A university robotics group teaches how a robot could be built from ice, for places where ice is the only building material at hand. Ice melts in a lecture hall. The group therefore needs a small wheeled rover that looks like cloudy ice, keeps its shape indoors and still drives in a freezer. Its construction must be honest: ice holds no thread, so nothing may be screwed into the ice-like structure.

An operator steers the rover from a phone in the same room, on level floors and trays of ice. The group reprograms it over a USB cable without taking it apart. It meets drips and slush but is never immersed. Motors wear out, so a motor must be replaceable without harm to body or wheels. One switch must cut all power.

| Target | Value |
|---|---|
| Number needed | 5 a year |
| Cost | at most €600 each, tooling included |
| Size over everything | at most 220 wide, 160 long, 150 mm high |
| Mass | at most 1.3 kg |
| Density of the ice-like structure | at most 20% above ice |
| Speed on the level | at least 0.3 m/s |
| Supply | 12 V, carried on board |
| Driving time on one set of cells | at least 2 h |
| Temperature | -20 to 30 °C |
| Hand's brief push on the middle of the equipment's mounting | 100 N, down, or backwards with the rover held |
| Load laid on the middle of the body, standing still | 51 N; no payload when driving |
| Wheel blocked at full drive | no damage |

---

## What the ice look demands

The body and wheels, which I call the ice pieces, must be translucent, close to ice in density and free of threads. Cloudy polystyrene has a density of 1.05 against 0.917 for ice, 15% more. Acrylic at 1.19 is 30% over and cast epoxy at about 1.15 is 25% over, so both miss the limit.

Without threads, hardware has to be held by shape. Each drive and hub stands in an oversize pocket, and clear epoxy is poured round it, as water would be frozen round it in ice. Every screw runs in nylon or in a brass insert in nylon.

## Two wheels, a ball and a stack

| Choice | Taken | Alternative at the limits | Why it loses |
|---|---|---|---|
| Support | two driven wheels and a fixed 40 mm ball | four driven 76 mm wheels, 152 mm long | about 0.29 kg more, so 1.4 kg |
| Third point | sliding ball | swivelling castor | its pivot needs a fixing in the ice and collects slush |
| Equipment | battery box on a deck over the board | both on the body's top, at least 114 mm long together | longer than its 90 mm flat top, and the board needs a cover of its own against drips |
| Cells | four 3 V lithium, AA size | eight 1.5 V alkaline | twice the room, and weak at -20 °C |

Equal wheel speeds drive straight and opposite speeds turn the rover about its axle's middle. The wheels are 76.2 mm in diameter. The axle height of 38.1 mm is made up of 16 mm of ground clearance, 7.1 mm of body under the motor pocket and the pocket's 15 mm radius.

## Getting the load off a 3 mm shaft

The drives are N20 gearmotors with a 10 mm shaft. A gap of 22 mm between body and wheel leaves room for the leads and for a key to the motor's set screw.

A 100 N push down on the middle of the deck, 12 mm ahead of the axle, puts 100 × 54/66 / 2 = 41 N on each wheel. With about 3 N of the rover's own weight, each shaft carries 44 N. If the gearbox ended at the body's side, a 3 mm shaft would take this at about 34 mm: 44 × 34 / 2.0 mm³ = 750 MPa. So a nylon sheath carries the gearbox out of the body and into the hub. The wheel's mid-plane is then 6 mm beyond the gearbox face and 5 mm from the start of the shaft's flat: 44 × 5 / 2.0 = 110 MPa, which a steel shaft bears.

The sheath presses on its fill with about 1.1 MPa at the pocket's ends (44 N, 48.5 mm from the pocket's middle, on a bed 18 × 27 mm).

## Drive torque, and a nose that lifts

The ball carries about 2.3 N. At a friction of 0.3 it drags with 0.7 N, and the wheels' rolling adds about 0.2 N. That is 0.9 N × 38 mm = 0.034 Nm, or 0.017 Nm per wheel, against 0.03 Nm rated. At 100 rpm the 239 mm circumference gives 0.4 m/s. On ice, grip sets the limit and not torque; the smooth wheels' grip is to be tested there, and if they slip they need a grooved tread.

Stalled, the two drives give 0.24 Nm, more than the estimated 0.15 Nm that holds the nose down. The tail therefore ends 44 mm behind the axle, where it lands at close to 30°, before the estimated balance point at 48°.

At a blocked wheel 0.12 Nm passes from the shaft's flat to the hub's D bore, then by the teeth at 13 mm radius (9 N in all) to the fill and the wheel.

## A motor that comes out, water that stays out

The sheath is cast in for good and the motor is not. One M2 set screw holds it, 7 mm outside the body's side. A coil of slack in each lead lets the motor draw out to its tags. Hot glue closes the screw and the wire hole. At the mouth, the hub's cup covers about 8 mm of the sheath's round nose with a 0.5 mm gap packed with silicone grease.

## A bracket that snaps into ice

The bracket carries the battery box and holds the board by four screws from below. Its two tongues stand in slots in the body, and inward barbs catch 1.6 mm under a ledge. Lifting the 11 N rover by its deck loads the ledges with 11 / (2 × 11.5 × 1.6) = 0.3 MPa. In a rearward push the front foot meets its slot wall first: 100 N × 27 mm / 86 mm³ = 31 MPa at the top of the ribbed front tongue. The deck beside the radio's notch takes about the same moment on 67 mm³, if the board takes no share: 40 MPa, against about 48 MPa for sintered PA12.

## Five a year: no moulds

| Piece | Material | Process | What it asks of the shape |
|---|---|---|---|
| Ice body | polystyrene | milled | round inner corners; entries for the undercut cutter |
| Ice wheel | polystyrene | turned, cross-drilled | pocket open to one face |
| Fills | clear epoxy | poured | pocket mouth upward |
| Hub, sheath, bracket | PA12 | powder printed | ways out for the powder |
| Carrier board | FR4 | etched, drilled | parts mostly on a 2.54 mm grid |

One 30 mm flat-bottomed bit bores all four pockets. Moulds shared by five rovers a year would take up the €600. Gearmotors, controller, motor driver, Bluetooth module, battery box and table-tennis ball are bought from stock.

## Leads and plugs

The motors stand still in their sheaths, so no lead crosses a moving joint. Each motor's pair rises between body and wheel, crosses the box and runs down to the board. The motors use JST PH plugs and the battery a JST XH. The XH plug's nose is 6.1 × 4.45 mm and a PH socket's mouth 4.9 × 3.5 mm, so the battery cannot be plugged into a motor output. A window in the rear tongue, 12 × 9.5 mm, passes a USB mini-B plug. The slide switch is in the box's base, under its rear overhang.

The motor driver, without which nothing drives, is a stock module soldered to the board in front of the controller. The fuse and two diodes lie under the controller: side by side they take 10.8 mm of the 12.7 mm between its sockets. The fuse is rated 1 A, against 0.47 A with both motors stalled. Without it only the cells' own PTC protection would limit a short on the board or in the motor leads.

## Order of assembly and service

1. Fit insert, motor and set screw in each sheath and seal it. Set it in the body and pour, one side at a time.
2. Bond in the ball. Fit each hub's insert and pour the hub into its wheel.
3. Grease the hubs, push them on and tighten each set screw through the tread.
4. Coat the soldered board and the controller with circuit lacquer, with all contacts masked. Plug the controller and the leads into the board, screw it to the bracket, snap both in and plug in the radio.
5. Stick on the battery box; splice, tie and tape the leads.

To change a motor, take off the wheel, peel the glue, loosen the screw, draw the motor out and unsolder it.

## Check against the brief

| Target | Verdict |
|---|---|
| 5 a year | met; no piece needs a mould |
| €600 | not costed; parts, milling and printing must be priced before release; served by stock drives and modules, one pocket bit and no moulds |
| Size | met: 197 × 140 × about 130 mm, over the leads |
| 1.3 kg | met: about 1.1 kg |
| Density | met: 15% above ice, also with the 39 g of epoxy fills averaged in |
| No threads in the ice | met |
| 0.3 m/s | not shown: 0.4 m/s is at the usual no-load rating; driving torque leaves 0.4 × (1 − 0.017 / 0.12) = 0.34 m/s at 12 V, and diode and cells take more. To be tested loaded and on cold cells; if too slow, a faster gear ratio |
| 12 V on board | met: 4 × 3 V |
| 2 h | to be tested; 1.5 Ah / 0.47 A = 3.2 h even with both motors stalled, but cold cells give less |
| -20 to 30 °C | cells rated -40 to 60 °C; the whole rover to be tested |
| 100 N push | shaft 110 MPa holds by calculation; the bracket's 40 MPa leaves a factor of only 1.2, without the stress peak at the notch's 1 mm corners: work that out or thicken the deck there; ball and gearbox bushes to be tested; a push down behind the axle tips the rover onto its tail |
| 51 N standing | shaft 20 N, 50 MPa, holds; ball and gearbox bushes to be tested |
| Blocked wheel | teeth and fill hold at 9 N; the flat's pressure on the hub's nylon D bore is still to be worked out; the stalled motor's heating (12 V × 0.2 A = 2.4 W) to be tested, as no current limit is in the model yet |
| Drips and slush | not met until side covers keep slush off the board's bare contacts; then to be tested |
| Motor change, USB access | met: 35 mm of coiled lead for 27 mm of motor and tags; the window takes a 10.6 × 8.5 mm plug |
| One switch | met for the cells; missed while a USB cable is plugged in, as it still feeds the controller. The box's switch cannot cut a computer's 5 V, so I ask the group: will pulling the cable do? |
| Phone steering | to be tested with the controller's program, which is no part of this design; the module's serial link suits Android phones, not iPhones, which need a Bluetooth Low Energy module: which does the group use? |

Weak spots, with what stays open:
- The ball is a 0.4 mm shell that takes about 20 N in both load cases.
- The gearbox bushes should run under about 10 N (an estimate), so the 51 N is for standing only.
- There are no encoders, so the rover drifts and the operator corrects it.
- The board is open at its sides, where slush can reach it. It and the controller therefore get a coat of circuit lacquer, but their contacts stay bare until side covers are added, which aren't drawn yet.
- The fuse is soldered in, so a blown one means taking out the board. A short in the battery's leads, ahead of the fuse, is limited only by the cells' PTC protection; this needs a second fuse at the battery box.
- Changing cells means peeling the tape and laying the leads aside.
- Thread locker can craze polystyrene and must stay on the hub's screw.

design.py (build123d, millimetres) builds the pieces and their assembly, and ends with product, the parts list, where each made piece names the folder of its shop programs. Its other words: bodies: what moves as one, the first standing still; joins: how the copies of a body hold; joints: a tree, each at 0 in the pose drawn; flexible: thin and springy; rolls: how it runs on the floor; cables: drawn only; order: each copy with the way it comes from, and how far; show: about six seconds of the product at work; along: threaded on before the wire is fixed; in_place: wound, tied or threaded where it sits; carries: the load of its use; yearly: how many are made in a year; spec: the ratings, loads, sizes and flows of such a product; drives: what moves each axis. Part 1 of 2:

FILE: design.py
"""It faces -y, so its left side is +x."""
import math
from collections import namedtuple

from build123d import *


ICE = "PS"
FILL = "clear epoxy casting resin, poured in place of refrozen water"

# Wheels
WHEEL_D, WHEEL_W, WHEEL_EDGE = 76.2, 25.4, 2
TRACK = 172  # between the wheels' mid-planes
AXLE_Z = WHEEL_D / 2
POCKET_D = 30  # one flat-bottomed bit bores all four pockets
HUB_POCKET = 17  # depth
PILOT_D, PILOT_DEPTH = 6, 2  # centres the hub in its pocket
ACCESS_D, ACCESS_MOUTH = 3, 4  # from the tread to the hub's set screw, for its key

BODY_W, BODY_FRONT = 102, -90
BODY_REAR = 44  # when the drives lift the nose, the tail lands at 30 degrees, well short of the balance point
BODY_BOTTOM, BODY_TOP = 16, 70
FRONT_R, REAR_R, TOP_R, BOTTOM_R = 16, 28, 12, 6
BELLY_Y, BELLY_R = -18, 240  # from here the underside sweeps up to the nose
BACK_Y, BACK_R = 12, 40  # from here the top falls to the tail
BALL_D, BALL_WALL, BALL_Y = 40, 0.4, -66  # ITTF table-tennis ball, 40.0 to 40.6 across
SEAT_D = BALL_D + 0.7
SEAT_Z = BALL_D + 0.05 - SEAT_D / 2  # the ball bears on the seat's crown
GROOVE_W, GROOVE_UP = 6, 18  # the motor leads' way, above each pocket
SLOT_L, SLOT_W, SLOT_R, SLOT_DEPTH = 26, 4.5, 1.6, 8  # for the bracket's tongues, with room for them to spread
CATCH_L, CATCH_W, CATCH_H, CATCH_DEPTH = 25, 7, 4, 1.9  # undercuts each slot's inner wall for a tongue's barb
ENTRY_L, ENTRY_W = 7.5, 7.3  # lets the undercut's cutter down
MOUND_D, MOUND_H = 24, 1.2  # the fill stands proud round the sheath

# N20 micro metal gearmotor
MOTOR_W, MOTOR_H, GEARBOX_L, CAN_L, TAG_L, TAG_X = 12, 10, 9, 15, 3, 4
SHAFT_D, SHAFT_FLAT, SHAFT_L = 3, 2.5, 10
BUSH_D, BUSH_H, MOUNT_D, MOUNT_PITCH = 4, 0.8, 1.6, 9
MOTOR_L = GEARBOX_L + CAN_L
OVERHANG = 6  # of the wheel's mid-plane beyond the gearbox, so that the load falls on the middle of the shaft's flat
MOTOR_X = TRACK / 2 - OVERHANG  # the gearbox's face and the sheath's mouth

# ISO 4026 set screws, each in a heat-set insert: thread, length, key and the insert's length
LOCK_D, LOCK_L, LOCK_KEY, LOCK_INSERT = 2, 4, 0.9, 3  # holds the motor in its sheath
GRUB_D, GRUB_L, GRUB_KEY, GRUB_INSERT = 2.5, 12, 1.3, 4  # holds the hub on the shaft's flat
SET_PLAY, INSERT_OVER = 0.2, 1  # by which the screw's hole and the insert's body are wider than the thread
INSERT_BITE = 0.1  # the hole is this much under the body, and 0.5 under the knurl, which melts into the wall and is not drawn

# Sheath
SHEATH_W, SHEATH_H, SHEATH_L, SHEATH_R = 18, 16, 56, 1.2
NOSE_D, NOSE_L = 19, 9  # round, it carries the gearbox into the hub's cup
FLANGE_W, FLANGE_H, FLANGE_T, FLANGE_R = 24, 22, 2.5, 3.5  # its corners centre it in the pocket
KEY_W, KEY_UP = GROOVE_W - 0.3, 17  # on the flange; the groove clocks it
MOTOR_PLAY, LEAD_IN, EDGE_BREAK = 0.3, 0.5, 0.3
ROOM_W, ROOM_H = MOTOR_W + MOTOR_PLAY, MOTOR_H + 2 * MOTOR_PLAY  # for the motor and its leads; the floor is level from the rear wall to the mouth
LAND_W, FRONT_LAND, REAR_LAND = 6.5, 3, 5  # the wheel's load presses the gearbox up on one land and the can's end down on the other
STOP_W, STOP_T = 10.4, 1.5  # between the two ribs that the motor stops on
COIL_R, COIL_TURNS = 4.5, 1.5  # slack in each lead, so that the motor draws out to its tags
LOCK_AT = MOTOR_L - 2  # set screw, from the mouth: over the rear land, where the brush cap backs the can
LOCK_BOSS_D, LOCK_BOSS_H = 6.5, 1
LOCK_TOP = SHEATH_H / 2 + LOCK_BOSS_H
WIRE_AT, WIRE_HOLE = SHEATH_L - 7, 5
SEAL_D, SEAL_H, PLUG_CAP = 8, 3, 1.2
MOTOR_POCKET = BODY_W / 2 - MOTOR_X + SHEATH_L

# Hub
WHEEL_AT = OVERHANG - WHEEL_W / 2  # the wheel's inner face, from the gearbox's face
CUP_D, CUP_LIP = 24, 1.3  # the cup covers the sheath's mouth, and its lip sheds what runs down the wheel
CUP_GAP = 0.5  # round the nose and before it; packed with low-temperature silicone grease, it keeps meltwater out
CUP_DEPTH = CUP_GAP - WHEEL_AT
TIER_T, TIER_PITCH = 1.4, 2.8
CUP_TIERS = [k * CUP_DEPTH / 2 for k in range(3)]  # the last is the cup's floor
PIERCED_TIERS = [CUP_DEPTH + k * TIER_PITCH for k in (1, 2, 3)]
TOOTH_D, TEETH, TOOTH_W = 28, 12, 3.6
CORE_D, KEY_HOLE_D, KEY_HOLE_R = 9, 2.5, 8.5
BORE_PLAY, PILOT_PLAY = 0.2, 0.3
GRUB_BOSS_W, GRUB_TOP = 7.5, TOOTH_D / 2  # in the wheel's mid-plane; the fill closes over the insert's rim

# Carrier board; places on it are measured from its middle, most of them on the 2.54 mm grid
BOARD_W, BOARD_L, BOARD_T, BOARD_Y, BOARD_Z = 50, 70, 1.6, -12, 73
BOARD_TOP = BOARD_Z + BOARD_T
PITCH, PIN, PIN_HOLE = 2.54, 0.64, 1
GRIP = 0.03  # by which a sprung socket or slot is narrower than what it holds
SOCKET_W, SOCKET_H, SOCKET_DEEP, SOCKET_TAIL = 2.5, 8.5, 6.5, 3
NANO_AT, NANO_PINS, NANO_ROWS = (0, 2.5 * PITCH), 15, 6 * PITCH  # Arduino Nano
NANO_W, NANO_L, NANO_T, HEADER_BAR, HEADER_PIN = 17.8, 43.2, 1.6, 2.5, 6
USB_W, USB_L, USB_H, USB_OUT = 7.7, 9, 4, 1.2  # USB mini-B
RADIO_AT, RADIO_PINS = (-18, -17.5), 6  # HC-05
RADIO_W, RADIO_H, RADIO_T = 15.5, 36, 1.6
WRAP_W, WRAP_T, WRAP_WALL, WRAP_FROM = 16.6, 5.2, 0.25, 3
Series = namedtuple("Series", "pitch pin hole length width height wall mated offset keys")  # of two-pin sockets and their plugs
PH = Series(pitch=2, pin=0.5, hole=0.75, length=5.9, width=4.5, height=6, wall=0.5, mated=8, offset=0.55, keys=1)  # JST PH
XH = Series(pitch=2.5, pin=PIN, hole=1, length=7.4, width=5.75, height=7, wall=0.65, mated=9.8, offset=0.53, keys=2)  # JST XH
LEAD_SOCKETS = {"battery": (-14.5, 9), "right motor": (-21, 1.5), "left motor": (20, -21)}
LEAD_SERIES = {"battery": XH, "right motor": PH, "left motor": PH}  # the battery's plug is too large to enter a motor's socket
LAMP_AT, LAMP_HOLE = (-7.5 * PITCH, 8.5 * PITCH), 0.9
LINK_SPAN, LINK_H, LINK_BEND, LINK_CORE = 4 * PITCH, 4, 3, 0.65  # red wire links
LINKS = [(-7 * PITCH, -1.5 * PITCH, 0), (-9 * PITCH, -7.5 * PITCH, 90), (-4 * PITCH, -11.5 * PITCH, 0)]  # middle, turn
LINK_ENDS = [[(x + k * LINK_SPAN / 2 * (turn == 0), y + k * LINK_SPAN / 2 * (turn == 90)) for k in (-1, 1)] for x, y, turn in LINKS]
SPARE_ROWS = [(-9, -4.5, 3), (-9, 2.5, 6), (-8, -2.5, 1), (-8, 2.5, 5), (9, -5.5, 15), (8, -5.5, 15), (7, -5.5, 15)]  # column, first row, holes
SPARE_HOLES = [(i * PITCH, (j + k) * PITCH) for i, j, count in SPARE_ROWS for k in range(count)]
DRIVER_AT, DRIVER_PINS, DRIVER_ROWS = (2.5 * PITCH, -8.5 * PITCH), 8, 5 * PITCH  # TB6612FNG module, across the board in front of the controller
DRIVER_W, DRIVER_L, DRIVER_T = 8 * PITCH, 6 * PITCH, 1.6
DRIVER_HOLES = [(DRIVER_AT[0] + (k - (DRIVER_PINS - 1) / 2) * PITCH, DRIVER_AT[1] + j * DRIVER_ROWS / 2) for j in (-1, 1) for k in range(DRIVER_PINS)]
AXIAL_SPAN, AXIAL_LEAD, AXIAL_BEND = 5 * PITCH, 0.8, 1  # the wire-ended parts, side by side under the controller
D1_AT, F1_AT, D3_AT = [(k * 1.5 * PITCH, NANO_AT[1]) for k in (-1, 0, 1)]
D1_SIZE, F1_SIZE, D3_SIZE = (2.7, 5.2), (2.4, 7.1), (3.6, 7.6)  # diameter and length
AXIAL_HOLES = [(x, y + k * AXIAL_SPAN / 2) for x, y in (D1_AT, F1_AT, D3_AT) for k in (-1, 1)]

# Bracket
DECK_W, DECK_L, DECK_T, DECK_R, DECK_EDGE = 49, 70, 2.5, 1.5, 1.2
LEG_W, LEG_L, LEG_H = 7, 8, 23.5  # the controller lifts 6.9 under the deck, clear of its sockets, and tilts out to the left
TONGUE_W, TONGUE_T, TONGUE_R = 25, 3.4, 1
FOOT_T = 2.4  # of each tongue under the board
BARB, BARB_W, BARB_LEAD = 1.7, 19, 3  # inside each foot, deep enough to carry the rover at any tilt; a fingertip spreads the tongue to free it
BARB_H = CATCH_H - 0.3
RIB_X, RIB_W, RIB_H, RIB_R = 9, 5, 3, 3  # under the deck and down both tongues
NOTCH_W, NOTCH_L, NOTCH_Y = 12.5, 18, RADIO_AT[1]
WINDOW_W, WINDOW_H = 12, 9.5  # for a USB mini-B plug of 10.6 x 8.5
SCREW_D, SCREW_L, SCREW_HOLE, SCREW_PILOT = 2.9, 9.5, 3.2, 2.3  # from below
LEGS = [(i * (DECK_W - LEG_W) / 2, j * (DECK_L - LEG_L) / 2) for i in (-1, 1) for j in (-1, 1)]
TONGUES = [(0, j * (DECK_L - TONGUE_T) / 2) for j in (-1, 1)]
FEET = [(0, j * (DECK_L - FOOT_T) / 2) for j in (-1, 1)]
TONGUE_IN = DECK_L / 2 - TONGUE_T  # a tongue's inner face, from the board's middle
FOOT_IN = DECK_L / 2 - FOOT_T  # its foot's
SLOT_IN = FOOT_IN - 0.1  # and its slot's inner wall
TONGUE_PLAY = 0.4
RELIEF_W, RELIEF_L = TONGUE_W + 2 * TONGUE_PLAY, FOOT_T + BARB + TONGUE_PLAY / 2  # in the board's ends; the barbs pass through
DECK_TOP = BOARD_TOP + LEG_H + DECK_T

# Battery box for four cells of AA size (IEC R6), set square on the deck; 3 V cells give the motors their 12 V
BOX_W, BOX_L, BOX_H, BOX_R, BOX_EDGE, BOX_Y = 64, 68, 18.5, 3, 1.2, 16
BOX_WALL, LID_T = 1.5, 1.5
PAD_W, PAD_L, PAD_T, PAD_Y = 40, 34, 1, 3  # foam tape
CELL_D, CELL_L, CELL_PITCH = 14.5, 50.5, 15
CONTACT_T, CONTACT_H, STUD_H = 0.4, 9, 0.7
SPRING_FREE, SPRING_SQUEEZE = 9, 4  # by the longest R6 cell, 50.5; the shortest, 49.2, squeezes it 2.7: 6 and 4 N
SPRING_H = SPRING_FREE - SPRING_SQUEEZE
SPRING_BITE = 0.3  # a squeezed spring is drawn this far into its cell
BAY_L = CELL_L + 2 * CONTACT_T + STUD_H + SPRING_H
CONTACTS = {"bridge": [(-1, 0), (0, 1), (1, 0)], "minus": [(-1.5, 1)], "plus": [(1.5, 1)]}  # x in cell pitches, and 1 at the rear
SWITCH_Y, SWITCH_TRAVEL, KNOB_W, KNOB_L = 29, 3, 4, 3  # under the rear overhang
OUTLET_X, OUTLET_Z = 27, 14.3
BOX_Z = DECK_TOP + PAD_T
BOX_TOP = BOX_Z + BOX_H
BAY_FRONT, CELL_Z = BOX_WALL - BOX_L / 2, BOX_WALL + CELL_D / 2

# Wiring
WIRE_D, WIRE_APART = 1.4, 1.6
WIRE_BEND, WIRE_SLOPE = 5, 16  # the motor leads' elbow in the fill, and their rise after it
SLEEVE_D, SLEEVE_L, CLEAR_L = 3, 13, 16
TIE_BUNDLE, TIE_W, TIE_T = 3.2, 2.5, 1
TIE_HEAD_L, TIE_HEAD_W, TIE_HEAD_H = 5, 4.7, 3.6
TAPE_T = 0.3
TAPE_OUTLINE = [(-24, 8), (-17, 8), (-7, 18), (1, 23), (7, 17), (18, 16), (30, 1), (17, -8), (2, -14), (-13, -13), (-19, -1)]
TAPE_DRAPE = [(-21, 0), (-14, 3.4), (-3, 5), (11, 4.3), (25, 0)]  # x, and height over the lid

UP = (Align.CENTER, Align.CENTER, Align.MIN)
DOWN = (Align.CENTER, Align.CENTER, Align.MAX)


def drive_plane(side):
    """At a gearbox's face: z runs outward along the axle, y is up. side is 1 for the left, -1 for the right."""
    return Plane((side * MOTOR_X, 0, AXLE_Z), x_dir=(0, side, 0), z_dir=(side, 0, 0))


def upright(z, y=0):
    """In a drive's frame: a level plane at height y, with its origin at z along the axle."""
    return Plane((0, y, z), x_dir=(1, 0, 0), z_dir=(0, 1, 0))


def pin_row(count, x=0, y=0):
    return [(x, y + (k - (count - 1) / 2) * PITCH) for k in range(count)]


def belly_z(y):
    return BODY_BOTTOM + BELLY_R - math.sqrt(BELLY_R**2 - min(y - BELLY_Y, 0) ** 2)


def back_z(y):
    return BODY_TOP - BACK_R + math.sqrt(BACK_R**2 - max(y - BACK_Y, 0) ** 2)


def pocket_outline():
    """A motor pocket with the groove for its leads."""
    with BuildSketch() as outline:
        Circle(POCKET_D / 2)
        with Locations((0, GROOVE_UP / 2)):
            SlotCenterToCenter(GROOVE_UP, GROOVE_W, rotation=90)
    return outline.sketch


def make_ice_body():
    with BuildPart() as body:
        with BuildSketch(Plane.XY.offset(BODY_BOTTOM)) as plan:
            with Locations((0, (BODY_FRONT + BODY_REAR) / 2)):
                Rectangle(BODY_W, BODY_REAR - BODY_FRONT)
            fillet(plan.vertices().group_by(Axis.Y)[0], FRONT_R)
            fillet(plan.vertices().group_by(Axis.Y)[-1], REAR_R)
        extrude(amount=BODY_TOP - BODY_BOTTOM)
        with BuildSketch(Plane.YZ):
            with BuildLine():
                nose = BODY_FRONT - 1
                TangentArc((BELLY_Y, BODY_BOTTOM), (nose, belly_z(nose)), tangent=(-1, 0))
                Polyline((nose, belly_z(nose)), (nose, 0), (BELLY_Y, 0), (BELLY_Y, BODY_BOTTOM))
            make_face()
        extrude(amount=BODY_W, both=True, mode=Mode.SUBTRACT)
        with BuildSketch(Plane.YZ):
            with BuildLine():
                tail = BODY_REAR + 1
                TangentArc((BACK_Y, BODY_TOP), (tail, back_z(tail)), tangent=(1, 0))
                Polyline((tail, back_z(tail)), (tail, BODY_TOP + 1), (BACK_Y, BODY_TOP + 1), (BACK_Y, BODY_TOP))
            make_face()
        extrude(amount=BODY_W, both=True, mode=Mode.SUBTRACT)
        fillet([e for e in body.edges() if e.bounding_box().max.Z < AXLE_Z and e.length < BODY_W - 1], BOTTOM_R)
        fillet([e for e in body.edges() if e.bounding_box().min.Z > AXLE_Z and e.length < BODY_W - 1], TOP_R)
        with Locations((0, BALL_Y, SEAT_Z)):  # the ball's seat
            Sphere(SEAT_D / 2, arc_size1=0, align=UP, mode=Mode.SUBTRACT)
            Cylinder(SEAT_D / 2, BALL_D / 2, align=DOWN, mode=Mode.SUBTRACT)
        for side in (1, -1):
            mouth = drive_plane(side).offset(BODY_W / 2 - MOTOR_X)
            extrude(mouth * pocket_outline(), amount=-MOTOR_POCKET, mode=Mode.SUBTRACT)
        floor = Plane((0, BOARD_Y, BODY_TOP - SLOT_DEPTH))
        with BuildSketch(floor):  # the tongues' slots
            with GridLocations(1, 2 * SLOT_IN + SLOT_W, 1, 2):
                RectangleRounded(SLOT_L, SLOT_W, SLOT_R)
            with GridLocations(1, 2 * (SLOT_IN + SLOT_W) - ENTRY_W, 1, 2):
                RectangleRounded(ENTRY_L, ENTRY_W, SLOT_R)
        extrude(amount=SLOT_DEPTH, mode=Mode.SUBTRACT)
        with BuildSketch(floor):
            with GridLocations(1, 2 * (SLOT_IN - CATCH_DEPTH) + CATCH_W, 1, 2):
                SlotOverall(CATCH_L, CATCH_W)
        extrude(amount=CATCH_H, mode=Mode.SUBTRACT)
    return body.part


def make_ice_wheel():
    with BuildPart() as wheel:
        Cylinder(WHEEL_D / 2, WHEEL_W, align=UP)
        fillet(wheel.edges().filter_by(GeomType.CIRCLE), WHEEL_EDGE)
        Cylinder(POCKET_D / 2, HUB_POCKET, align=UP, mode=Mode.SUBTRACT)
        Cylinder(PILOT_D / 2, HUB_POCKET + PILOT_DEPTH, align=UP, mode=Mode.SUBTRACT)
        with Locations(upright(WHEEL_W / 2, WHEEL_D / 2)):
            CounterSinkHole(ACCESS_D / 2, ACCESS_MOUTH / 2, WHEEL_D / 2, 90)
    return wheel.part


def hub_solid():
    """The hub without its hollows; z = 0 is the wheel's inner face."""
    with BuildPart() as hub:
        with Locations((0, 0, -CUP_LIP)):
            Cylinder(CUP_D / 2, CUP_LIP + CUP_DEPTH, align=UP)
        Cylinder(CORE_D / 2, HUB_POCKET, align=UP)
        Cylinder((PILOT_D - PILOT_PLAY) / 2, HUB_POCKET + PILOT_DEPTH - LEAD_IN, align=UP)
        chamfer([hub.faces().sort_by(Axis.Z)[k].edge() for k in (0, -1)], LEAD_IN)
        for z in CUP_TIERS + PIERCED_TIERS:
            with BuildSketch(Plane.XY.offset(z)):
                with PolarLocations(CUP_D / 2, TEETH):
                    Rectangle(TOOTH_D - CUP_D, TOOTH_W)
                Circle(CUP_D / 2)
                if z in PIERCED_TIERS:
                    with PolarLocations(KEY_HOLE_R, TEETH):
                        Circle(KEY_HOLE_D / 2, mode=Mode.SUBTRACT)
            extrude(amount=TIER_T)
        with Locations((0, 0, CUP_DEPTH)):  # the set screw's boss
            Box(GRUB_BOSS_W, GRUB_TOP, HUB_POCKET - CUP_DEPTH, align=(Align.CENTER, Align.MIN, Align.MIN))
    return hub.part


def make_hub():
    bore = SHAFT_D + BORE_PLAY
    with BuildPart() as hub:
        add(hub_solid())
        with Locations((0, 0, CUP_DEPTH)):
            Cylinder(NOSE_D / 2 + CUP_GAP, CUP_LIP + CUP_DEPTH, align=DOWN, mode=Mode.SUBTRACT)
        chamfer(hub.faces().sort_by(Axis.Z)[0].inner_wires()[0].edges(), LEAD_IN)
        with BuildSketch(Plane.XY.offset(-WHEEL_AT)):  # D bore for the N20 shaft
            Circle(bore / 2)
            with Locations((0, SHAFT_FLAT - SHAFT_D / 2 + BORE_PLAY / 2)):
                Rectangle(bore, bore, align=(Align.CENTER, Align.MIN), mode=Mode.SUBTRACT)
        extrude(amount=SHAFT_L, mode=Mode.SUBTRACT)  # the shaft's end is the stop
        with Locations((0, 0, CUP_DEPTH)):  # clears the gearbox's bush and leads the shaft in
            Cone(BUSH_D / 2 + 1, bore / 2 - 0.6, 1.4, align=UP, mode=Mode.SUBTRACT)
        with Locations(upright(WHEEL_W / 2, GRUB_TOP)):
            CounterBoreHole((GRUB_D + SET_PLAY) / 2, (GRUB_D + INSERT_OVER - INSERT_BITE) / 2, GRUB_INSERT, GRUB_TOP)
    return hub.part


def make_wheel_fill():
    with BuildPart() as fill:
        Cylinder(POCKET_D / 2 - 0.02, HUB_POCKET, align=UP)
        add(hub_solid(), mode=Mode.SUBTRACT)
        with Locations(upright(WHEEL_W / 2)):  # left by the waxed pin that lines the hub up with the wheel's hole
            Cylinder(ACCESS_D / 2, POCKET_D, align=UP, mode=Mode.SUBTRACT)
    return fill.part


def sheath_solid():
    """The sheath's outside; z = 0 is its mouth."""
    with BuildPart() as sheath:
        Cylinder(NOSE_D / 2, NOSE_L, align=DOWN)
        chamfer(sheath.faces().sort_by(Axis.Z)[-1].edge(), EDGE_BREAK)
        with BuildSketch(Plane.XY.offset(-SHEATH_L)):
            RectangleRounded(SHEATH_W, SHEATH_H, SHEATH_R)
        extrude(amount=SHEATH_L - NOSE_L)
        with BuildSketch(Plane.XY.offset(-SHEATH_L)):
            RectangleRounded(FLANGE_W, FLANGE_H, FLANGE_R)
            Rectangle(KEY_W, KEY_UP, align=(Align.CENTER, Align.MIN))
        extrude(amount=FLANGE_T)
        with Locations(upright(-LOCK_AT, SHEATH_H / 2)):
            Cylinder(LOCK_BOSS_D / 2, LOCK_BOSS_H, align=UP)
    return sheath.part


def make_sheath():
    with BuildPart() as sheath:
        add(sheath_solid())
        Box(ROOM_W, ROOM_H, SHEATH_L - FLANGE_T, align=DOWN, mode=Mode.SUBTRACT)  # N20 seat, and behind it the leads' room
        with Locations((0, (MOTOR_H + MOTOR_PLAY) / 2)):  # the land over the gearbox
            Box(ROOM_W, MOTOR_PLAY, FRONT_LAND, align=DOWN)
        chamfer(sheath.faces().sort_by(Axis.Z)[-1].inner_wires()[0].edges(), EDGE_BREAK)
        with BuildSketch(Plane((0, -ROOM_H / 2, -MOTOR_L), x_dir=(0, 0, 1), z_dir=(-1, 0, 0))):  # the land under the can, with its ramp
            Polygon((0, 0), (REAR_LAND + 4 * MOTOR_PLAY, 0), (REAR_LAND, MOTOR_PLAY), (0, MOTOR_PLAY), align=None)
        extrude(amount=LAND_W / 2, both=True)
        with Locations((0, 0, -MOTOR_L)):
            with GridLocations((ROOM_W + STOP_W) / 2, 1, 2, 1):
                Box((ROOM_W - STOP_W) / 2, ROOM_H, STOP_T, align=DOWN)
        with Locations(upright(-LOCK_AT, LOCK_TOP)):
            CounterBoreHole((LOCK_D + SET_PLAY) / 2, (LOCK_D + INSERT_OVER - INSERT_BITE) / 2, LOCK_INSERT, LOCK_TOP)
        with Locations(upright(-WIRE_AT)):
            Cylinder(WIRE_HOLE / 2, SHEATH_H, align=UP, mode=Mode.SUBTRACT)
    return sheath.part


def make_screw_seal():
    with BuildPart() as seal:
        Cylinder(SEAL_D / 2, SEAL_H, align=UP)
        fillet(seal.faces().sort_by(Axis.Z)[-1].edge(), SEAL_H - 0.3)
        Cylinder(LOCK_BOSS_D / 2 + 0.02, LOCK_BOSS_H, align=UP, mode=Mode.SUBTRACT)
    return seal.part


def make_wire_seal():
    with BuildPart() as seal:
        Cylinder(SEAL_D / 2, PLUG_CAP, align=UP)
        Cylinder(WIRE_HOLE / 2 - 0.02, (SHEATH_H - MOTOR_H) / 2 - 1, align=DOWN)
        with GridLocations(WIRE_APART, 1, 2, 1):  # the glue closes on each lead
            Cylinder(WIRE_D / 2, SHEATH_H, mode=Mode.SUBTRACT)
    return seal.part


def lead_way():
    """The motor leads' way through the fill, in a drive's frame: three places round the elbow and one outside, each with its direction."""
    centre = Vector(0, SHEATH_H / 2 + PLUG_CAP, WIRE_BEND - WIRE_AT)
    turns = [math.radians(90 - WIRE_SLOPE) * k / 2 for k in range(3)]
    way = [(centre + Vector(0, math.sin(a), -math.cos(a)) * WIRE_BEND, Vector(0, math.cos(a), math.sin(a))) for a in turns]
    elbow, rise = way[-1]
    return [*way, (elbow + rise * ((BODY_W / 2 - MOTOR_X + 1 - elbow.Z) / rise.Z), rise)]


def make_motor_fill():
    mouth = Plane.XY.offset(BODY_W / 2 - MOTOR_X)
    start, middle, elbow, out = [place for place, _ in lead_way()]
    with BuildPart() as fill:
        with Locations(mouth):
            Cone(POCKET_D / 2, MOUND_D / 2, MOUND_H, align=UP)
        extrude(mouth * pocket_outline(), amount=-MOTOR_POCKET)
        add(sheath_solid(), mode=Mode.SUBTRACT)
        with Locations(upright(-WIRE_AT, SHEATH_H / 2)):
            Cylinder(SEAL_D / 2, PLUG_CAP, align=UP, mode=Mode.SUBTRACT)
        with BuildLine() as way:
            ThreePointArc(start, middle, elbow)
            Line(elbow, out)
        with BuildSketch(upright(start.Z, start.Y)):
            with GridLocations(WIRE_APART, 1, 2, 1):
                Circle(WIRE_D / 2)
        sweep(path=way.line, mode=Mode.SUBTRACT)
    return fill.part


def make_ball():
    with BuildPart() as ball:
        Sphere(BALL_D / 2)
        Sphere(BALL_D / 2 - BALL_WALL, mode=Mode.SUBTRACT)
    return ball.part


def make_gearmotor():
    with BuildPart() as motor:
        Box(MOTOR_W, MOTOR_H, 1.5, align=DOWN)  # front plate
        with Locations((0, 0, 1 - GEARBOX_L)):
            Box(MOTOR_W, MOTOR_H, 1, align=DOWN)  # rear plate
        with Locations(*[(k * (MOTOR_W / 2 - 1.1), k * (1.1 - MOTOR_H / 2), -0.5) for k in (1, -1)]):
            Cylinder(1, GEARBOX_L - 1, align=DOWN)  # posts
        with Locations((-1.8, -1.8, 0.8 - GEARBOX_L)):
            Cylinder(2.9, 3.2, align=UP)  # middle gears
        Cylinder(BUSH_D / 2, BUSH_H, align=UP)
        Cylinder(SHAFT_D / 2 + 0.03, 4, mode=Mode.SUBTRACT)
        with GridLocations(MOUNT_PITCH, 1, 2, 1):
            Cylinder(MOUNT_D / 2, 4, mode=Mode.SUBTRACT)
        with BuildSketch(Plane.XY.offset(-GEARBOX_L)):
            Circle(MOTOR_W / 2)
            Rectangle(MOTOR_W + 1, MOTOR_H, mode=Mode.INTERSECT)
        extrude(amount=-CAN_L)
        with Locations((0, 0, -MOTOR_L)):
            Cylinder(2.5, 1, align=DOWN)  # rear bearing
            with GridLocations(2 * TAG_X, 1, 2, 1):
                Box(0.4, 1.8, TAG_L, align=DOWN)
    return motor.part


def make_output_shaft():
    with BuildPart() as shaft:
        with Locations((0, 0, -GEARBOX_L / 2)):
            Cylinder(SHAFT_D / 2, SHAFT_L + GEARBOX_L / 2, align=UP)
        with Locations((0, SHAFT_FLAT - SHAFT_D / 2, BUSH_H + 0.2)):
            Box(SHAFT_D, SHAFT_D, SHAFT_L, align=(Align.CENTER, Align.MIN, Align.MIN), mode=Mode.SUBTRACT)
        with BuildSketch(Plane.XY.offset(-GEARBOX_L / 2)):  # the last gear
            Circle(3.3)
            with PolarLocations(3.5, 22):
                Rectangle(0.9, 0.5)
        extrude(amount=2.8)
    return shaft.part


def make_insert(d, length):
    with BuildPart() as insert:
        Cylinder((d + INSERT_OVER) / 2, length, align=DOWN)
        Cylinder(d / 2, length, align=DOWN, mode=Mode.SUBTRACT)
    return insert.part


def make_set_screw(d, length, key):
    with BuildPart() as screw:
        Cylinder(d / 2, length, align=DOWN)
        chamfer(screw.faces().sort_by(Axis.Z)[0].edge(), 0.12 * d)
        with BuildSketch():
            RegularPolygon(key / 2, 6, major_radius=False)
        extrude(amount=-0.39 * length, mode=Mode.SUBTRACT)
    return screw.part


def make_board_screw():
    with BuildPart() as screw:
        Cylinder(2.75, 2.4, align=UP)
        fillet(screw.faces().sort_by(Axis.Z)[-1].edge(), 1.1)
        with Locations((0, 0, 2.4)):  # cross recess
            Box(3, 0.7, 1.3, align=DOWN, mode=Mode.SUBTRACT)
            Box(0.7, 3, 1.3, align=DOWN, mode=Mode.SUBTRACT)
        Cylinder(SCREW_D / 2, SCREW_L - 2.3, align=DOWN)
        with Locations((0, 0, -SCREW_L)):
            Cone(0.3, SCREW_D / 2, 2.3, align=UP)
    return screw.part


def nano_rows():
    return [(NANO_AT[0] + k * NANO_ROWS / 2, NANO_AT[1]) for k in (-1, 1)]


def lead_pin(name, k):
    """On the board: k is -1 for pin 1 of this lead's socket, 1 for pin 2."""
    x, y = LEAD_SOCKETS[name]
    return x, y + k * LEAD_SERIES[name].pitch / 2


def make_carrier_board():
    holes = [
        (SCREW_HOLE, LEGS),
        (PIN_HOLE, [p for row in nano_rows() for p in pin_row(NANO_PINS, *row)] + pin_row(RADIO_PINS, *RADIO_AT) + sum(LINK_ENDS, []) + SPARE_HOLES + DRIVER_HOLES + AXIAL_HOLES),
        *[(series.hole, [lead_pin(name, k) for k in (-1, 1)]) for name, series in LEAD_SERIES.items()],
        (LAMP_HOLE, [(LAMP_AT[0] + k * PITCH / 2, LAMP_AT[1]) for k in (-1, 1)]),
    ]
    with BuildPart() as board:
        with BuildSketch():
            Rectangle(BOARD_W, BOARD_L)
            with GridLocations(1, BOARD_L, 1, 2):  # notches for the tongues
                RectangleRounded(RELIEF_W, 2 * RELIEF_L, TONGUE_R, mode=Mode.SUBTRACT)
            for d, places in holes:
                with Locations(*places):
                    Circle(d / 2, mode=Mode.SUBTRACT)
        extrude(amount=BOARD_T)
    return board.part


def make_bracket():
    """z = 0 is the board's top."""
    foot = BODY_TOP - SLOT_DEPTH - BOARD_TOP
    with BuildPart() as bracket:
        with BuildSketch(Plane.XY.offset(LEG_H)):
            RectangleRounded(DECK_W, DECK_L, DECK_R)
        extrude(amount=DECK_T)
        fillet(bracket.faces().sort_by(Axis.Z)[-1].edges(), DECK_EDGE)
        with BuildSketch(Plane.XY.offset(LEG_H)):  # the radio stands in this notch
            with Locations((-DECK_W / 2, NOTCH_Y)):
                RectangleRounded(2 * NOTCH_W, NOTCH_L, TONGUE_R)
        extrude(amount=DECK_T, mode=Mode.SUBTRACT)
        with BuildSketch():
            with Locations(*LEGS):
                RectangleRounded(LEG_W, LEG_L, DECK_R)
        extrude(amount=LEG_H)
        with Locations(*LEGS):
            Cylinder(SCREW_PILOT / 2, SCREW_L, align=UP, mode=Mode.SUBTRACT)
            Cone(SCREW_PILOT / 2 + LEAD_IN, SCREW_PILOT / 2, LEAD_IN, align=UP, mode=Mode.SUBTRACT)
        with BuildSketch(Plane.XY.offset(LEG_H)):
            with Locations(*TONGUES):
                RectangleRounded(TONGUE_W, TONGUE_T, TONGUE_R)
        extrude(amount=-LEG_H - BOARD_T)
        with BuildSketch(Plane.XY.offset(foot)):
            with Locations(*FEET):
                RectangleRounded(TONGUE_W, FOOT_T, TONGUE_R)
        extrude(amount=-foot - BOARD_T)
        chamfer([e for f in bracket.faces().group_by(Axis.Z)[0] for e in f.edges()], EDGE_BREAK)
        with BuildSketch(Plane.YZ.shift_origin((0, 0, foot))):  # the barbs
            Polygon((FOOT_IN + EDGE_BREAK, 0), (FOOT_IN + EDGE_BREAK, BARB_H), (FOOT_IN - BARB, BARB_H), (FOOT_IN - BARB, BARB_LEAD), align=None)
            mirror(about=Plane.YZ)
        extrude(amount=BARB_W / 2, both=True)
        with BuildSketch(*[Plane.YZ.offset(k * RIB_X) for k in (-1, 1)]):
            with BuildLine():
                FilletPolyline((-TONGUE_IN, 0), (RIB_H - TONGUE_IN, LEG_H - RIB_H), (TONGUE_IN - RIB_H, LEG_H - RIB_H), (TONGUE_IN, 0), radius=RIB_R)
                Polyline((TONGUE_IN, 0), (TONGUE_IN, LEG_H), (-TONGUE_IN, LEG_H), (-TONGUE_IN, 0))
            make_face()
        extrude(amount=RIB_W / 2, both=True)
        with BuildSketch(Plane.XZ.offset(-DECK_L / 2)):
            with Locations((NANO_AT[0], SOCKET_H + HEADER_BAR + NANO_T + USB_H / 2)):
                RectangleRounded(WINDOW_W, WINDOW_H, TONGUE_R)
        extrude(amount=TONGUE_T, mode=Mode.SUBTRACT)
    return bracket.part


def make_pin_socket(count):
    with BuildPart() as socket:
        Box(SOCKET_W, count * PITCH, SOCKET_H, align=UP)
        with Locations(*pin_row(count)):
            Box(0.25, 0.6, SOCKET_TAIL, align=DOWN)
            with Locations((0, 0, SOCKET_H)):  # the springs close on the pin
                Box(PIN - GRIP, PIN - GRIP, SOCKET_DEEP, align=DOWN, mode=Mode.SUBTRACT)
    return socket.part


def make_pin_header(count):
    with BuildPart() as header:
        Box(PITCH, count * PITCH, HEADER_BAR, align=UP)
        with Locations(*pin_row(count)):
            Box(PIN, PIN, HEADER_PIN, align=DOWN)
    return header.part


def make_controller_board():
    with BuildPart() as board:
        Box(NANO_W, NANO_L, NANO_T, align=UP)
        with GridLocations(NANO_ROWS, NANO_L - PITCH, 2, 2):
            Cylinder(0.8, NANO_T, align=UP, mode=Mode.SUBTRACT)
    return board.part


def make_controller_chip():
    with BuildPart() as chip:
        Box(7, 7, 1.2, align=UP)
        for turn in (0, 90):
            with Locations(Rot(0, 0, turn)):
                with GridLocations(0.8, 1, 8, 1):
                    Box(0.35, 9, 0.4, align=UP)
    return chip.part


def make_controller_usb():
    with BuildPart() as usb:
        Box(USB_W, USB_L, USB_H, align=UP)
        with Locations((0, 2, USB_H / 2)):
            Box(USB_W - 0.8, USB_L - 2, USB_H - 0.8, mode=Mode.SUBTRACT)
    return usb.part


def make_radio_module():
    """z = 0 is the socket's top."""
    with BuildPart() as radio:
        add(make_pin_header(RADIO_PINS))
        with Locations((-RADIO_T / 2, 0, HEADER_BAR)):
            Box(RADIO_T, RADIO_W - 1.5, RADIO_H - HEADER_BAR, align=UP)  # base board
        with Locations((0.4, 0, RADIO_H)):
            Box(0.8, 13, 27, align=DOWN)  # radio board
        with Locations((1.3, 0, 14), (1.3, 0, 23)):
            Box(1, 8, 7)  # chips
    return radio.part


def make_radio_wrap():
    with BuildPart() as wrap:
        with BuildSketch(Plane.XY.offset(WRAP_FROM)):
            SlotOverall(WRAP_W, WRAP_T, rotation=90)
            SlotOverall(WRAP_W - 2 * WRAP_WALL, WRAP_T - 2 * WRAP_WALL, rotation=90, mode=Mode.SUBTRACT)
        extrude(amount=RADIO_H - WRAP_FROM + 0.5)
    return wrap.part


def make_lead_socket(series):
    with BuildPart() as socket:
        with Locations((series.offset, 0)):
            Box(series.width, series.length, series.height, align=UP)
            with Locations((0, 0, series.height)):
                Box(series.width - 2 * series.wall, series.length - 2 * series.wall, series.height - 1.2, align=DOWN, mode=Mode.SUBTRACT)
            with Locations((-series.width / 2, 0, series.height)):  # keyways
                with GridLocations(1, series.pitch, 1, series.keys):
                    Box(2, 1.2, series.height - 2, align=DOWN, mode=Mode.SUBTRACT)
        with Locations((0, 0, -SOCKET_TAIL)):
            with GridLocations(1, series.pitch, 1, 2):
                Box(series.pin, series.pin, SOCKET_TAIL + series.height - 1, align=UP)
    return socket.part


def make_lead_plug(series):
    with BuildPart() as plug:
        with Locations((series.offset, 0, series.height)):
            Box(series.width, series.length, series.mated - series.height, align=UP)
            Box(series.width - 2 * series.wall + GRIP, series.length - 2 * series.wall + GRIP, series.height - 1.2, align=DOWN)
            with Locations((0.5 - series.width / 2, 0)):  # keys
                with GridLocations(1, series.pitch, 1, series.keys):
                    Box(1, 1, series.height - 2.5, align=DOWN)
        with GridLocations(1, series.pitch, 1, 2):
            Box(series.pin, series.pin, series.height - 0.5, align=UP, mode=Mode.SUBTRACT)
            with Locations((0, 0, series.mated)):
                Cylinder(WIRE_D / 2 + 0.05, series.mated - series.height, align=DOWN, mode=Mode.SUBTRACT)
    return plug.part


def make_power_lamp():
    with BuildPart() as lamp:
        Cylinder(1.5, 5.2, align=UP)
        fillet(lamp.faces().sort_by(Axis.Z)[-1].edge(), 1.4)
        Cylinder(1.9, 1, align=UP)
        with GridLocations(PITCH, 1, 2, 1):
            Box(0.5, 0.5, 4, align=DOWN)
    return lamp.part


def make_wire_link():
    x = LINK_SPAN / 2
    with BuildPart() as link:
        with BuildLine(Plane.XZ):
            FilletPolyline((-x, 0), (-x, LINK_H), (x, LINK_H), (x, 0), radius=LINK_BEND)
        with BuildSketch(Plane((-x, 0, 0))):
            Circle(WIRE_D / 2)
        sweep()
        with GridLocations(LINK_SPAN, 1, 2, 1):
            Cylinder(LINK_CORE / 2, SOCKET_TAIL, align=DOWN)
    return link.part


def make_motor_driver():
    with BuildPart() as driver:
        with GridLocations(1, DRIVER_ROWS, 1, 2):
            Box(DRIVER_W, PITCH, HEADER_BAR, align=UP)
        with GridLocations(PITCH, DRIVER_ROWS, DRIVER_PINS, 2):
            Box(PIN, PIN, SOCKET_TAIL, align=DOWN)
        with Locations((0, 0, HEADER_BAR)):
            Box(DRIVER_W, DRIVER_L, DRIVER_T, align=UP)
            Box(8, 6, DRIVER_T + 1.2, align=UP)  # chip
    return driver.part


def make_axial_part(d, length):
    """A fuse or diode along x, with its body on the board."""
    x = AXIAL_SPAN / 2
    with BuildPart() as part:
        with Locations((0, 0, d / 2)):
            Cylinder(d / 2, length, rotation=(0, 90, 0))
        with BuildLine(Plane.XZ):
            FilletPolyline((-x, -SOCKET_TAIL), (-x, d / 2), (x, d / 2), (x, -SOCKET_TAIL), radius=AXIAL_BEND)
        with BuildSketch(Plane((-x, 0, -SOCKET_TAIL))):
            Circle(AXIAL_LEAD / 2)
        sweep()
    return part.part


def make_foam_pad():
    with BuildPart() as pad:
        Box(PAD_W, PAD_L, PAD_T, align=UP)
    return pad.part


def bay_end(x, rear):
    """On an end wall of the cells' bay, level with the cells; z points into the bay."""
    return Plane((x * CELL_PITCH, BAY_FRONT + rear * BAY_L, CELL_Z), x_dir=(1, 0, 0), z_dir=(0, 1 - 2 * rear, 0))


def contact_w(cells):
    return CELL_PITCH * cells - 4


def make_battery_case():
    inner_w, high = 4 * CELL_PITCH, BOX_H - LID_T
    with BuildPart() as case:
        with BuildSketch():
            RectangleRounded(BOX_W, BOX_L, BOX_R)
        extrude(amount=high)
        fillet(case.faces().sort_by(Axis.Z)[0].edges(), BOX_EDGE)
        with Locations((0, BAY_FRONT + BAY_L / 2, BOX_WALL)):
            Box(inner_w, BAY_L, high, align=UP, mode=Mode.SUBTRACT)
            with GridLocations(CELL_PITCH, 1, 3, 1):
                Box(1.6, CELL_L - 10, 4, align=UP)  # ribs between the cells
        for kind, places in CONTACTS.items():  # each plate slides down behind two lugs
            width = contact_w(2 if kind == "bridge" else 1)
            for x, rear in places:
                with Locations(bay_end(x, rear)):
                    with Locations(*[(k * width / 2, 1 - 2 * rear) for k in (-1, 1)]):
                        Box(1.8, CONTACT_H + 2, 1.4, align=UP)
                    with Locations((0, 2 * rear - 1)):
                        Box(width, CONTACT_H + 2, CONTACT_T - GRIP, align=UP, mode=Mode.SUBTRACT)
        with Locations((0, SWITCH_Y)):  # the switch's slot and its slider's track
            Box(KNOB_W + SWITCH_TRAVEL, KNOB_L + 0.1, BOX_WALL, align=UP, mode=Mode.SUBTRACT)
            with Locations((0, 0, BOX_WALL)):
                Box(KNOB_W + SWITCH_TRAVEL + 4.2, KNOB_L + 1.1, 2.1, align=UP, mode=Mode.SUBTRACT)
        with Locations(*[(k * (inner_w / 4 + 4), SWITCH_Y, BOX_WALL) for k in (-1, 1)]):
            Box(inner_w / 2 - 8, 6, high, align=UP, mode=Mode.SUBTRACT)  # rooms for the leads
        with BuildSketch(Plane.XZ.offset(BOX_L / 2)):
            with Locations((OUTLET_X, OUTLET_Z)):
                SlotCenterToCenter(WIRE_APART, WIRE_D + 0.2)
        extrude(amount=-BOX_WALL, mode=Mode.SUBTRACT)
    return case.part


def make_battery_lid():
    with BuildPart() as lid:
        with BuildSketch():
            RectangleRounded(BOX_W, BOX_L, BOX_R)
        extrude(amount=LID_T)
        fillet(lid.faces().sort_by(Axis.Z)[-1].edges(), BOX_EDGE)
        with Locations((0, BAY_FRONT + BAY_L / 2)):  # spigot, which keeps the cells down
            Box(4 * CELL_PITCH - 0.1, BAY_L - 0.1, BOX_H - LID_T - BOX_WALL - CELL_D - 0.1, align=DOWN)
    return lid.part


def make_switch_knob():
    with BuildPart() as knob:
        with Locations((0, 0, BOX_WALL + 0.05)):
            Box(KNOB_W + 4, KNOB_L + 1, 2, align=UP)
            Box(KNOB_W, KNOB_L, BOX_WALL + 2, align=DOWN)
    return knob.part


def make_contact(studs, springs):
    """A plate with a stud for each plus pole and a conical spring for each minus pole, at these x."""
    with BuildPart() as contact:
        Box(contact_w(len(studs + springs)), CONTACT_H, CONTACT_T, align=UP)
        for x in studs:
            with Locations((x, 0, CONTACT_T)):
                Cylinder(2.5, STUD_H, align=UP)
        for x in springs:
            with Locations((x, 0, CONTACT_T)):
                Cone(4, 2.5, SPRING_H + SPRING_BITE, align=UP)
                Cone(3.4, 1.9, SPRING_H + SPRING_BITE, align=UP, mode=Mode.SUBTRACT)
    return contact.part


def make_cell():
    with BuildPart() as cell:
        Cylinder(CELL_D / 2, CELL_L - 1.2, align=UP)
        chamfer(cell.edges().filter_by(GeomType.CIRCLE), 0.4)
        Cylinder(2.5, CELL_L, align=UP)
    return cell.part


def make_tape():
    """z = 0 is the lid's top. Both ends stick to the lid, and the middle bridges the leads."""
    with BuildPart() as tape:
        with BuildSketch(Plane.XZ):
            with BuildLine():
                for lift in (0, TAPE_T):
                    drape = [(x, z + lift) for x, z in TAPE_DRAPE]
                    Spline(*drape, tangents=[(1, 0), (1, 0)])
                    Line((-BOX_W / 2, lift), drape[0])
                    Line(drape[-1], (BOX_W / 2, lift))
                for x in (-BOX_W / 2, BOX_W / 2):
                    Line((x, 0), (x, TAPE_T))
            make_face()
        extrude(amount=BOX_L / 2, both=True)
        with BuildSketch():
            Polygon(*TAPE_OUTLINE[::-1], align=None)
        extrude(amount=BOX_H, both=True, mode=Mode.INTERSECT)
    return tape.part


def make_tie():
    """The bundle runs along y."""
    r = TIE_BUNDLE / 2
    with BuildPart() as tie:
        with Locations((-r - TIE_T / 2, 0, -r - TIE_HEAD_H / 2)):
            Box(TIE_HEAD_L, TIE_HEAD_W, TIE_HEAD_H)
            fillet(tie.edges().filter_by(Axis.Z), TIE_HEAD_L / 5)
            fillet(tie.faces().sort_by(Axis.Z)[0].edges(), TIE_T / 3)
            Box(TIE_T * 2, TIE_W + 0.6, TIE_HEAD_H, mode=Mode.SUBTRACT)  # the slot for the tail
            Box(TIE_T, TIE_W, TIE_HEAD_H)  # the tail, cut flush
        with BuildSketch(Plane.XZ):  # the strap leaves the head sideways and comes back down into it
            Circle(r + TIE_T)
            with Locations((-(r + TIE_T) / 2, -(r + TIE_T) / 2)):
                Rectangle(r + TIE_T, r + TIE_T)
            Circle(r, mode=Mode.SUBTRACT)
            with Locations((-r / 2, -r / 2)):
                Rectangle(r, r, mode=Mode.SUBTRACT)
        extrude(amount=TIE_W / 2, both=True)
    return tie.part


def make_sleeve(length):
    with BuildPart() as sleeve:
        Cylinder(SLEEVE_D / 2, length)
        chamfer(sleeve.edges().filter_by(GeomType.CIRCLE), 1, 0.4)
        Cylinder(WIRE_D / 2, length, mode=Mode.SUBTRACT)
    return sleeve.part


# Sleeves on the leads: middle and direction, from the motor or the battery toward the board
SPLICES = {
    "right red": ((-34, 7, 126), (12, 4, 5)),
    "right black": ((-32.5, 3, 123.5), (12, 3, 5)),
    "left red": ((31, 23.5, 124), (-12, 0, 3)),
    "left black": ((30.5, 20, 123), (-12, 0, 3)),
    "battery red": ((-69.5, 32, 89), (0, 0, -1)),
    "battery black": ((-66, 35.5, 85), (-2, 0, -13)),
}
CLEAR_SLEEVES = {"right red": ((-58, 2, 115), (14, 2, 10)), "battery red": ((-56, 38, 54.5), (16, 0, -1))}
TIE_AT = ((-15, 18, 127.4), (8, 6, -1))


def along(middle, direction):
    return Plane(middle, z_dir=direction).location


def through(place, length=SLEEVE_L):
    """A sleeve's two mouths and its middle, each with its direction."""
    middle, way = Vector(place[0]), Vector(place[1]).normalized()
    return [(middle + way * (k * length / 2), way) for k in (-1, 0, 1)]


def lead(colour, *stops):
    """A lead through these stops: each a point, or a point and a direction."""
    points = [Vector(s[0] if len(s) == 2 else s) for s in stops]
    ways = [Vector(s[1]) if len(s) == 2 else (points[k] - points[k - 1]).normalized() + (points[k + 1] - points[k]).normalized() for k, s in enumerate(stops)]
    return {"d": WIRE_D, "finish": f"{colour} plastic", "through": [["chassis", list(p), list(w.normalized())] for p, w in zip(points, ways)]}


def from_motor(side, y):
    """From a motor's tag, along the floor, round the coil of slack, out of the sheath and through the fill; y is 1 for the rear lead, -1 for the front one."""
    plane, x = drive_plane(side), side * y
    first, last, steps = TAG_X - 0.2 - WIRE_D / 2, WIRE_APART / 2, round(8 * COIL_TURNS)
    drift, stops = x * (last - first) / steps, []
    down, coil = MOTOR_L + TAG_L - 0.5 + COIL_R, WIRE_AT - COIL_R  # the centres of the bend to the floor and of the coil, from the mouth
    for k, centre in [(k, down) for k in range(3)] + [(k, coil) for k in range(2, steps + 1)]:
        sin, cos = math.sin(k * math.pi / 4), math.cos(k * math.pi / 4)
        stops.append((Vector(x * first + k * drift, -COIL_R * sin, COIL_R * cos - centre), Vector(drift * (k < steps) / (COIL_R * math.pi / 4), -cos, -sin)))
    stops += [(p + Vector(x * WIRE_APART / 2, 0, 0), w) for p, w in lead_way()]
    return [(plane.from_local_coords(p), plane.from_local_coords(w) - plane.origin) for p, w in stops]


def from_box(k):
    x, y, z = OUTLET_X + k * WIRE_APART / 2, BOX_Y - BOX_L / 2, BOX_Z + OUTLET_Z
    return [((x, y + BOX_WALL, z), (0, -1, 0)), ((x, y - 0.5, z), (0, -1, 0))]


def into_plug(name, k):
    (x, y), series = lead_pin(name, k), LEAD_SERIES[name]
    return [((x, BOARD_Y + y, BOARD_TOP + z), (0, 0, -1)) for z in (series.mated + 1, series.height)]


def in_tie(k):
    middle, way = Vector(TIE_AT[0]), Vector(TIE_AT[1]).normalized()
    return (middle + way.cross(Vector(0, 0, 1)).normalized() * (k * WIRE_APART / 2), way)

if __name__ == "__main__":
    drives = [drive_plane(side).location for side in (1, -1)]
    shafts = [drive_plane(side).location * Rot(0, 0, -90 * side) for side in (1, -1)]  # their flats face the rear
    wheels = [at * Pos(0, 0, WHEEL_AT) for at in shafts]
    on_board = Pos(0, BOARD_Y, BOARD_TOP)
    on_nano = on_board * Pos(*NANO_AT, SOCKET_H + HEADER_BAR + NANO_T)
    on_radio = on_board * Pos(*RADIO_AT, SOCKET_H)
    in_box = Pos(0, BOX_Y, BOX_Z)
    wheel, hub, wheel_fill, sheath, motor_fill = make_ice_wheel(), make_hub(), make_wheel_fill(), make_sheath(), make_motor_fill()
    gearmotor, shaft, screw_seal, wire_seal = make_gearmotor(), make_output_shaft(), make_screw_seal(), make_wire_seal()
    lock, lock_insert = make_set_screw(LOCK_D, LOCK_L, LOCK_KEY), make_insert(LOCK_D, LOCK_INSERT)
    grub, grub_insert, screw = make_set_screw(GRUB_D, GRUB_L, GRUB_KEY), make_insert(GRUB_D, GRUB_INSERT), make_board_screw()
    nano_socket, nano_header, lead_socket, lead_plug = make_pin_socket(NANO_PINS), make_pin_header(NANO_PINS), make_lead_socket(PH), make_lead_plug(PH)
    link, bridge, cell, splice, clear = make_wire_link(), make_contact([-CELL_PITCH / 2], [CELL_PITCH / 2]), make_cell(), make_sleeve(SLEEVE_L), make_sleeve(CLEAR_L)

    assembly = Compound(children=[
        Location() * make_ice_body(),  # Ice body-1
        Pos(0, BALL_Y, BALL_D / 2) * make_ball(),  # Ball-1
        *[at * sheath for at in drives],  # Sheath
        *[at * gearmotor for at in drives],  # Gearmotor
        *[at * shaft for at in shafts],  # Output shaft
        *[at * upright(-LOCK_AT, LOCK_TOP).location * lock_insert for at in drives],  # Sheath insert
        *[at * upright(-LOCK_AT, MOTOR_H / 2 + LOCK_L).location * lock for at in drives],  # Sheath set screw
        *[at * upright(-LOCK_AT, SHEATH_H / 2).location * screw_seal for at in drives],  # Screw seal
        *[at * upright(-WIRE_AT, SHEATH_H / 2).location * wire_seal for at in drives],  # Wire seal
        *[at * motor_fill for at in drives],  # Motor fill
        *[at * wheel for at in wheels],  # Ice wheel
        *[at * hub for at in wheels],  # Hub
        *[at * wheel_fill for at in wheels],  # Wheel fill
        *[at * upright(OVERHANG, GRUB_TOP).location * grub_insert for at in shafts],  # Hub insert
        *[at * upright(OVERHANG, SHAFT_FLAT - SHAFT_D / 2 + GRUB_L).location * grub for at in shafts],  # Hub set screw
        Pos(0, BOARD_Y, BOARD_Z) * make_carrier_board(),  # Carrier board-1
        on_board * make_bracket(),  # Bracket-1
        *[Pos(x, BOARD_Y + y, BOARD_Z) * Rot(180, 0, 0) * screw for x, y in LEGS],  # Board screw
        *[on_board * Pos(*row) * nano_socket for row in nano_rows()],  # Controller socket
        *[on_board * Pos(*row, SOCKET_H) * nano_header for row in nano_rows()],  # Controller header
        on_nano * Pos(0, 0, -NANO_T) * make_controller_board(),  # Controller board-1
        on_nano * Pos(0, 3, 0) * Rot(0, 0, 45) * make_controller_chip(),  # Controller chip-1
        on_nano * Pos(0, (NANO_L - USB_L) / 2 + USB_OUT, 0) * make_controller_usb(),  # Controller USB-1
        on_board * Pos(*RADIO_AT) * make_pin_socket(RADIO_PINS),  # Radio socket-1
        on_radio * make_radio_module(),  # Radio module-1
        on_radio * make_radio_wrap(),  # Radio wrap-1
        *[on_board * Pos(*at) * lead_socket for name, at in LEAD_SOCKETS.items() if LEAD_SERIES[name] is PH],  # Lead socket
        *[on_board * Pos(*at) * lead_plug for name, at in LEAD_SOCKETS.items() if LEAD_SERIES[name] is PH],  # Lead plug
        on_board * Pos(*LEAD_SOCKETS["battery"]) * make_lead_socket(XH),  # Battery socket-1
        on_board * Pos(*LEAD_SOCKETS["battery"]) * make_lead_plug(XH),  # Battery plug-1
        *[on_board * Pos(x, y) * Rot(0, 0, turn) * link for x, y, turn in LINKS],  # Wire link
        on_board * Pos(*LAMP_AT) * make_power_lamp(),  # Power lamp-1
        on_board * Pos(*DRIVER_AT) * make_motor_driver(),  # Motor driver-1
        on_board * Pos(*F1_AT) * Rot(0, 0, 90) * make_axial_part(*F1_SIZE),  # Fuse-1
        on_board * Pos(*D1_AT) * Rot(0, 0, 90) * make_axial_part(*D1_SIZE),  # Supply diode-1
        on_board * Pos(*D3_AT) * Rot(0, 0, 90) * make_axial_part(*D3_SIZE),  # Clamp diode-1
        Pos(0, PAD_Y, DECK_TOP) * make_foam_pad(),  # Foam pad-1
        in_box * make_battery_case(),  # Battery case-1
        in_box * Pos(0, 0, BOX_H - LID_T) * make_battery_lid(),  # Battery lid-1
        in_box * Pos(SWITCH_TRAVEL / 2, SWITCH_Y, 0) * make_switch_knob(),  # Switch knob-1
        *[in_box * bay_end(*at).location * bridge for at in CONTACTS["bridge"]],  # Bridge contact
        in_box * bay_end(*CONTACTS["minus"][0]).location * make_contact([], [0]),  # Minus contact-1
        in_box * bay_end(*CONTACTS["plus"][0]).location * make_contact([0], []),  # Plus contact-1
        *[in_box * bay_end(k - 1.5, 1 - k % 2).offset(CONTACT_T + SPRING_H).location * cell for k in range(4)],  # Cell
        Pos(0, 0, BOX_TOP) * make_tape(),  # Tape-1
        Plane(TIE_AT[0], x_dir=Vector(0, 0, 1).cross(Vector(TIE_AT[1])), z_dir=TIE_AT[1]).location * Rot(-90, 0, 0) * Rot(0, -90, 0) * make_tie(),  # Tie-1
        *[along(*place) * splice for place in SPLICES.values()],  # Splice sleeve
        *[along(*place) * clear for place in CLEAR_SLEEVES.values()],  # Clear sleeve
    ])

MOTOR = "micro metal gear motor N20, 12 V, 100 rpm"
RATED, STALL, SPEED = 0.03, 0.12, 600  # N m, N m and degrees a second at the output shaft
NANO = "Arduino Nano v3 controller module, 7 to 12 V in, 5 V logic"
RADIO = "HC-05 Bluetooth serial module in its wrap, 5 V 40 mA"
BOX = "battery box for 4 cells of AA size, 68 x 64 x 18.5, with conical springs 9 mm free, a snap-on lid and a 1 A slide switch in its base"
CLOUDY = "frosted translucent #dcd8d2 plastic"
SIDES = {"left wheel": 1, "right wheel": 2}  # the number of each side's copies


def copies(name, count):
    return [f"{name}-{k + 1}" for k in range(count)]


def drive_steps(n, side):
    out, up = [side, 0, 0], [0, 0, 1]
    return [
        {"group": f"drive {n}", "steps": [
            {"put": [f"Sheath-{n}"]},
            {"put": [f"Sheath insert-{n}"], "from": up, "travel": 10},
            {"put": [f"Gearmotor-{n}", f"Output shaft-{n}"], "from": out, "travel": 40},
            {"put": [f"Sheath set screw-{n}"], "from": up, "travel": 10},
            {"put": [f"Screw seal-{n}", f"Wire seal-{n}"], "from": up, "travel": 10},  # run in molten from a glue gun
        ]},
        {"put": [f"@drive {n}"], "from": out, "travel": 40},
        {"put": [f"Motor fill-{n}"], "in_place": "poured"},
    ]


def wheel_steps(n, side):
    return [
        {"group": f"wheel {n}", "steps": [
            {"put": [f"Hub-{n}"]},
            {"put": [f"Hub insert-{n}"], "from": [0, 1, 0], "travel": 15},
            {"put": [f"Ice wheel-{n}"], "from": [side, 0, 0], "travel": 30},
            {"put": [f"Wheel fill-{n}"], "in_place": "poured"},
        ]},
        {"put": [f"@wheel {n}"], "from": [side, 0, 0], "travel": 25},
        {"put": [f"Hub set screw-{n}"], "from": [0, 1, 0], "travel": 45},
    ]


def from_above(*names, travel=30):
    return {"put": list(names), "from": [0, 0, 1], "travel": travel}


product = {
    "name": "Two-wheeled rover with an ice structure, built here in cloudy polystyrene",
    "yearly": 5,
    "pieces": {
        "Ice body": {"folder": "ice_body", "material": ICE, "finish": CLOUDY},
        "Ice wheel": {"folder": "ice_wheel", "material": ICE, "finish": CLOUDY},
        "Hub": {"folder": "hub", "material": "PA12", "finish": "black plastic"},
        "Sheath": {"folder": "sheath", "material": "PA12", "finish": "black plastic"},
        "Bracket": {"folder": "bracket", "material": "PA12", "finish": "#f6eedc plastic"},
        "Carrier board": {"folder": "carrier_board", "material": "FR4", "finish": "#14603f plastic"},
        "Motor fill": {"bought": FILL, "material": "resin", "finish": CLOUDY, "grams": 13.5},
        "Wheel fill": {"bought": FILL, "material": "resin", "finish": CLOUDY, "grams": 5.8},
        "Screw seal": {"bought": "hot-melt glue", "material": "EVA", "finish": "#b5aea4 plastic", "grams": 0.1},
        "Wire seal": {"bought": "hot-melt glue", "material": "EVA", "finish": "#b5aea4 plastic", "grams": 0.1},
        "Ball": {"bought": "table-tennis ball 40 mm", "material": "ABS", "finish": "#e4ded6 plastic", "grams": 2.7},
        "Gearmotor": {"bought": MOTOR, "material": "steel", "finish": "zinc steel", "grams": 8.5},
        "Output shaft": {"bought": MOTOR, "material": "steel", "finish": "steel", "grams": 1.5},
        "Sheath set screw": {"bought": "ISO4026 M2x4", "material": "stainless A2", "finish": "stainless"},
        "Hub set screw": {"bought": "ISO4026 M2.5x12", "material": "stainless A2", "finish": "stainless"},
        "Sheath insert": {"bought": "INSERT M2x3"},
        "Hub insert": {"bought": "INSERT M2.5x4"},
        "Board screw": {"bought": "TAPPING 2.9x9.5"},
        "Controller socket": {"bought": "pin header, female 1x15, 2.54 mm pitch, 8.5 mm high", "material": "pbt, glass-filled", "finish": "black plastic", "grams": 0.6},
        "Radio socket": {"bought": "pin header, female 1x6, 2.54 mm pitch, 8.5 mm high", "material": "pbt, glass-filled", "finish": "black plastic", "grams": 0.3},
        "Controller board": {"bought": NANO, "material": "FR4", "finish": "#1c3fb0 plastic", "grams": 3.5},
        "Controller header": {"bought": NANO, "material": "pbt and brass", "finish": "black plastic", "grams": 1},
        "Controller chip": {"bought": NANO, "material": "epoxy", "finish": "black plastic", "grams": 0.3},
        "Controller USB": {"bought": NANO, "material": "steel", "finish": "nickel", "grams": 1},
        "Radio module": {"bought": RADIO, "material": "FR4", "finish": "#3c4a55 plastic", "grams": 3.2},
        "Radio wrap": {"bought": RADIO, "material": "PVC", "finish": "#9c9690 plastic", "grams": 0.4},
        "Lead socket": {"bought": "JST B2B-PH-K header, 2 pins, 2 A", "material": "PA66", "finish": "black plastic", "grams": 0.1},
        "Lead plug": {"bought": "JST PHR-2 keyed plug, 2 A", "material": "PA66", "finish": "black plastic", "grams": 0.1},
        "Battery socket": {"bought": "JST B2B-XH-A header, 2 pins, 3 A", "material": "PA66", "finish": "black plastic", "grams": 0.2},
        "Battery plug": {"bought": "JST XHP-2 keyed plug, 3 A", "material": "PA66", "finish": "black plastic", "grams": 0.2},
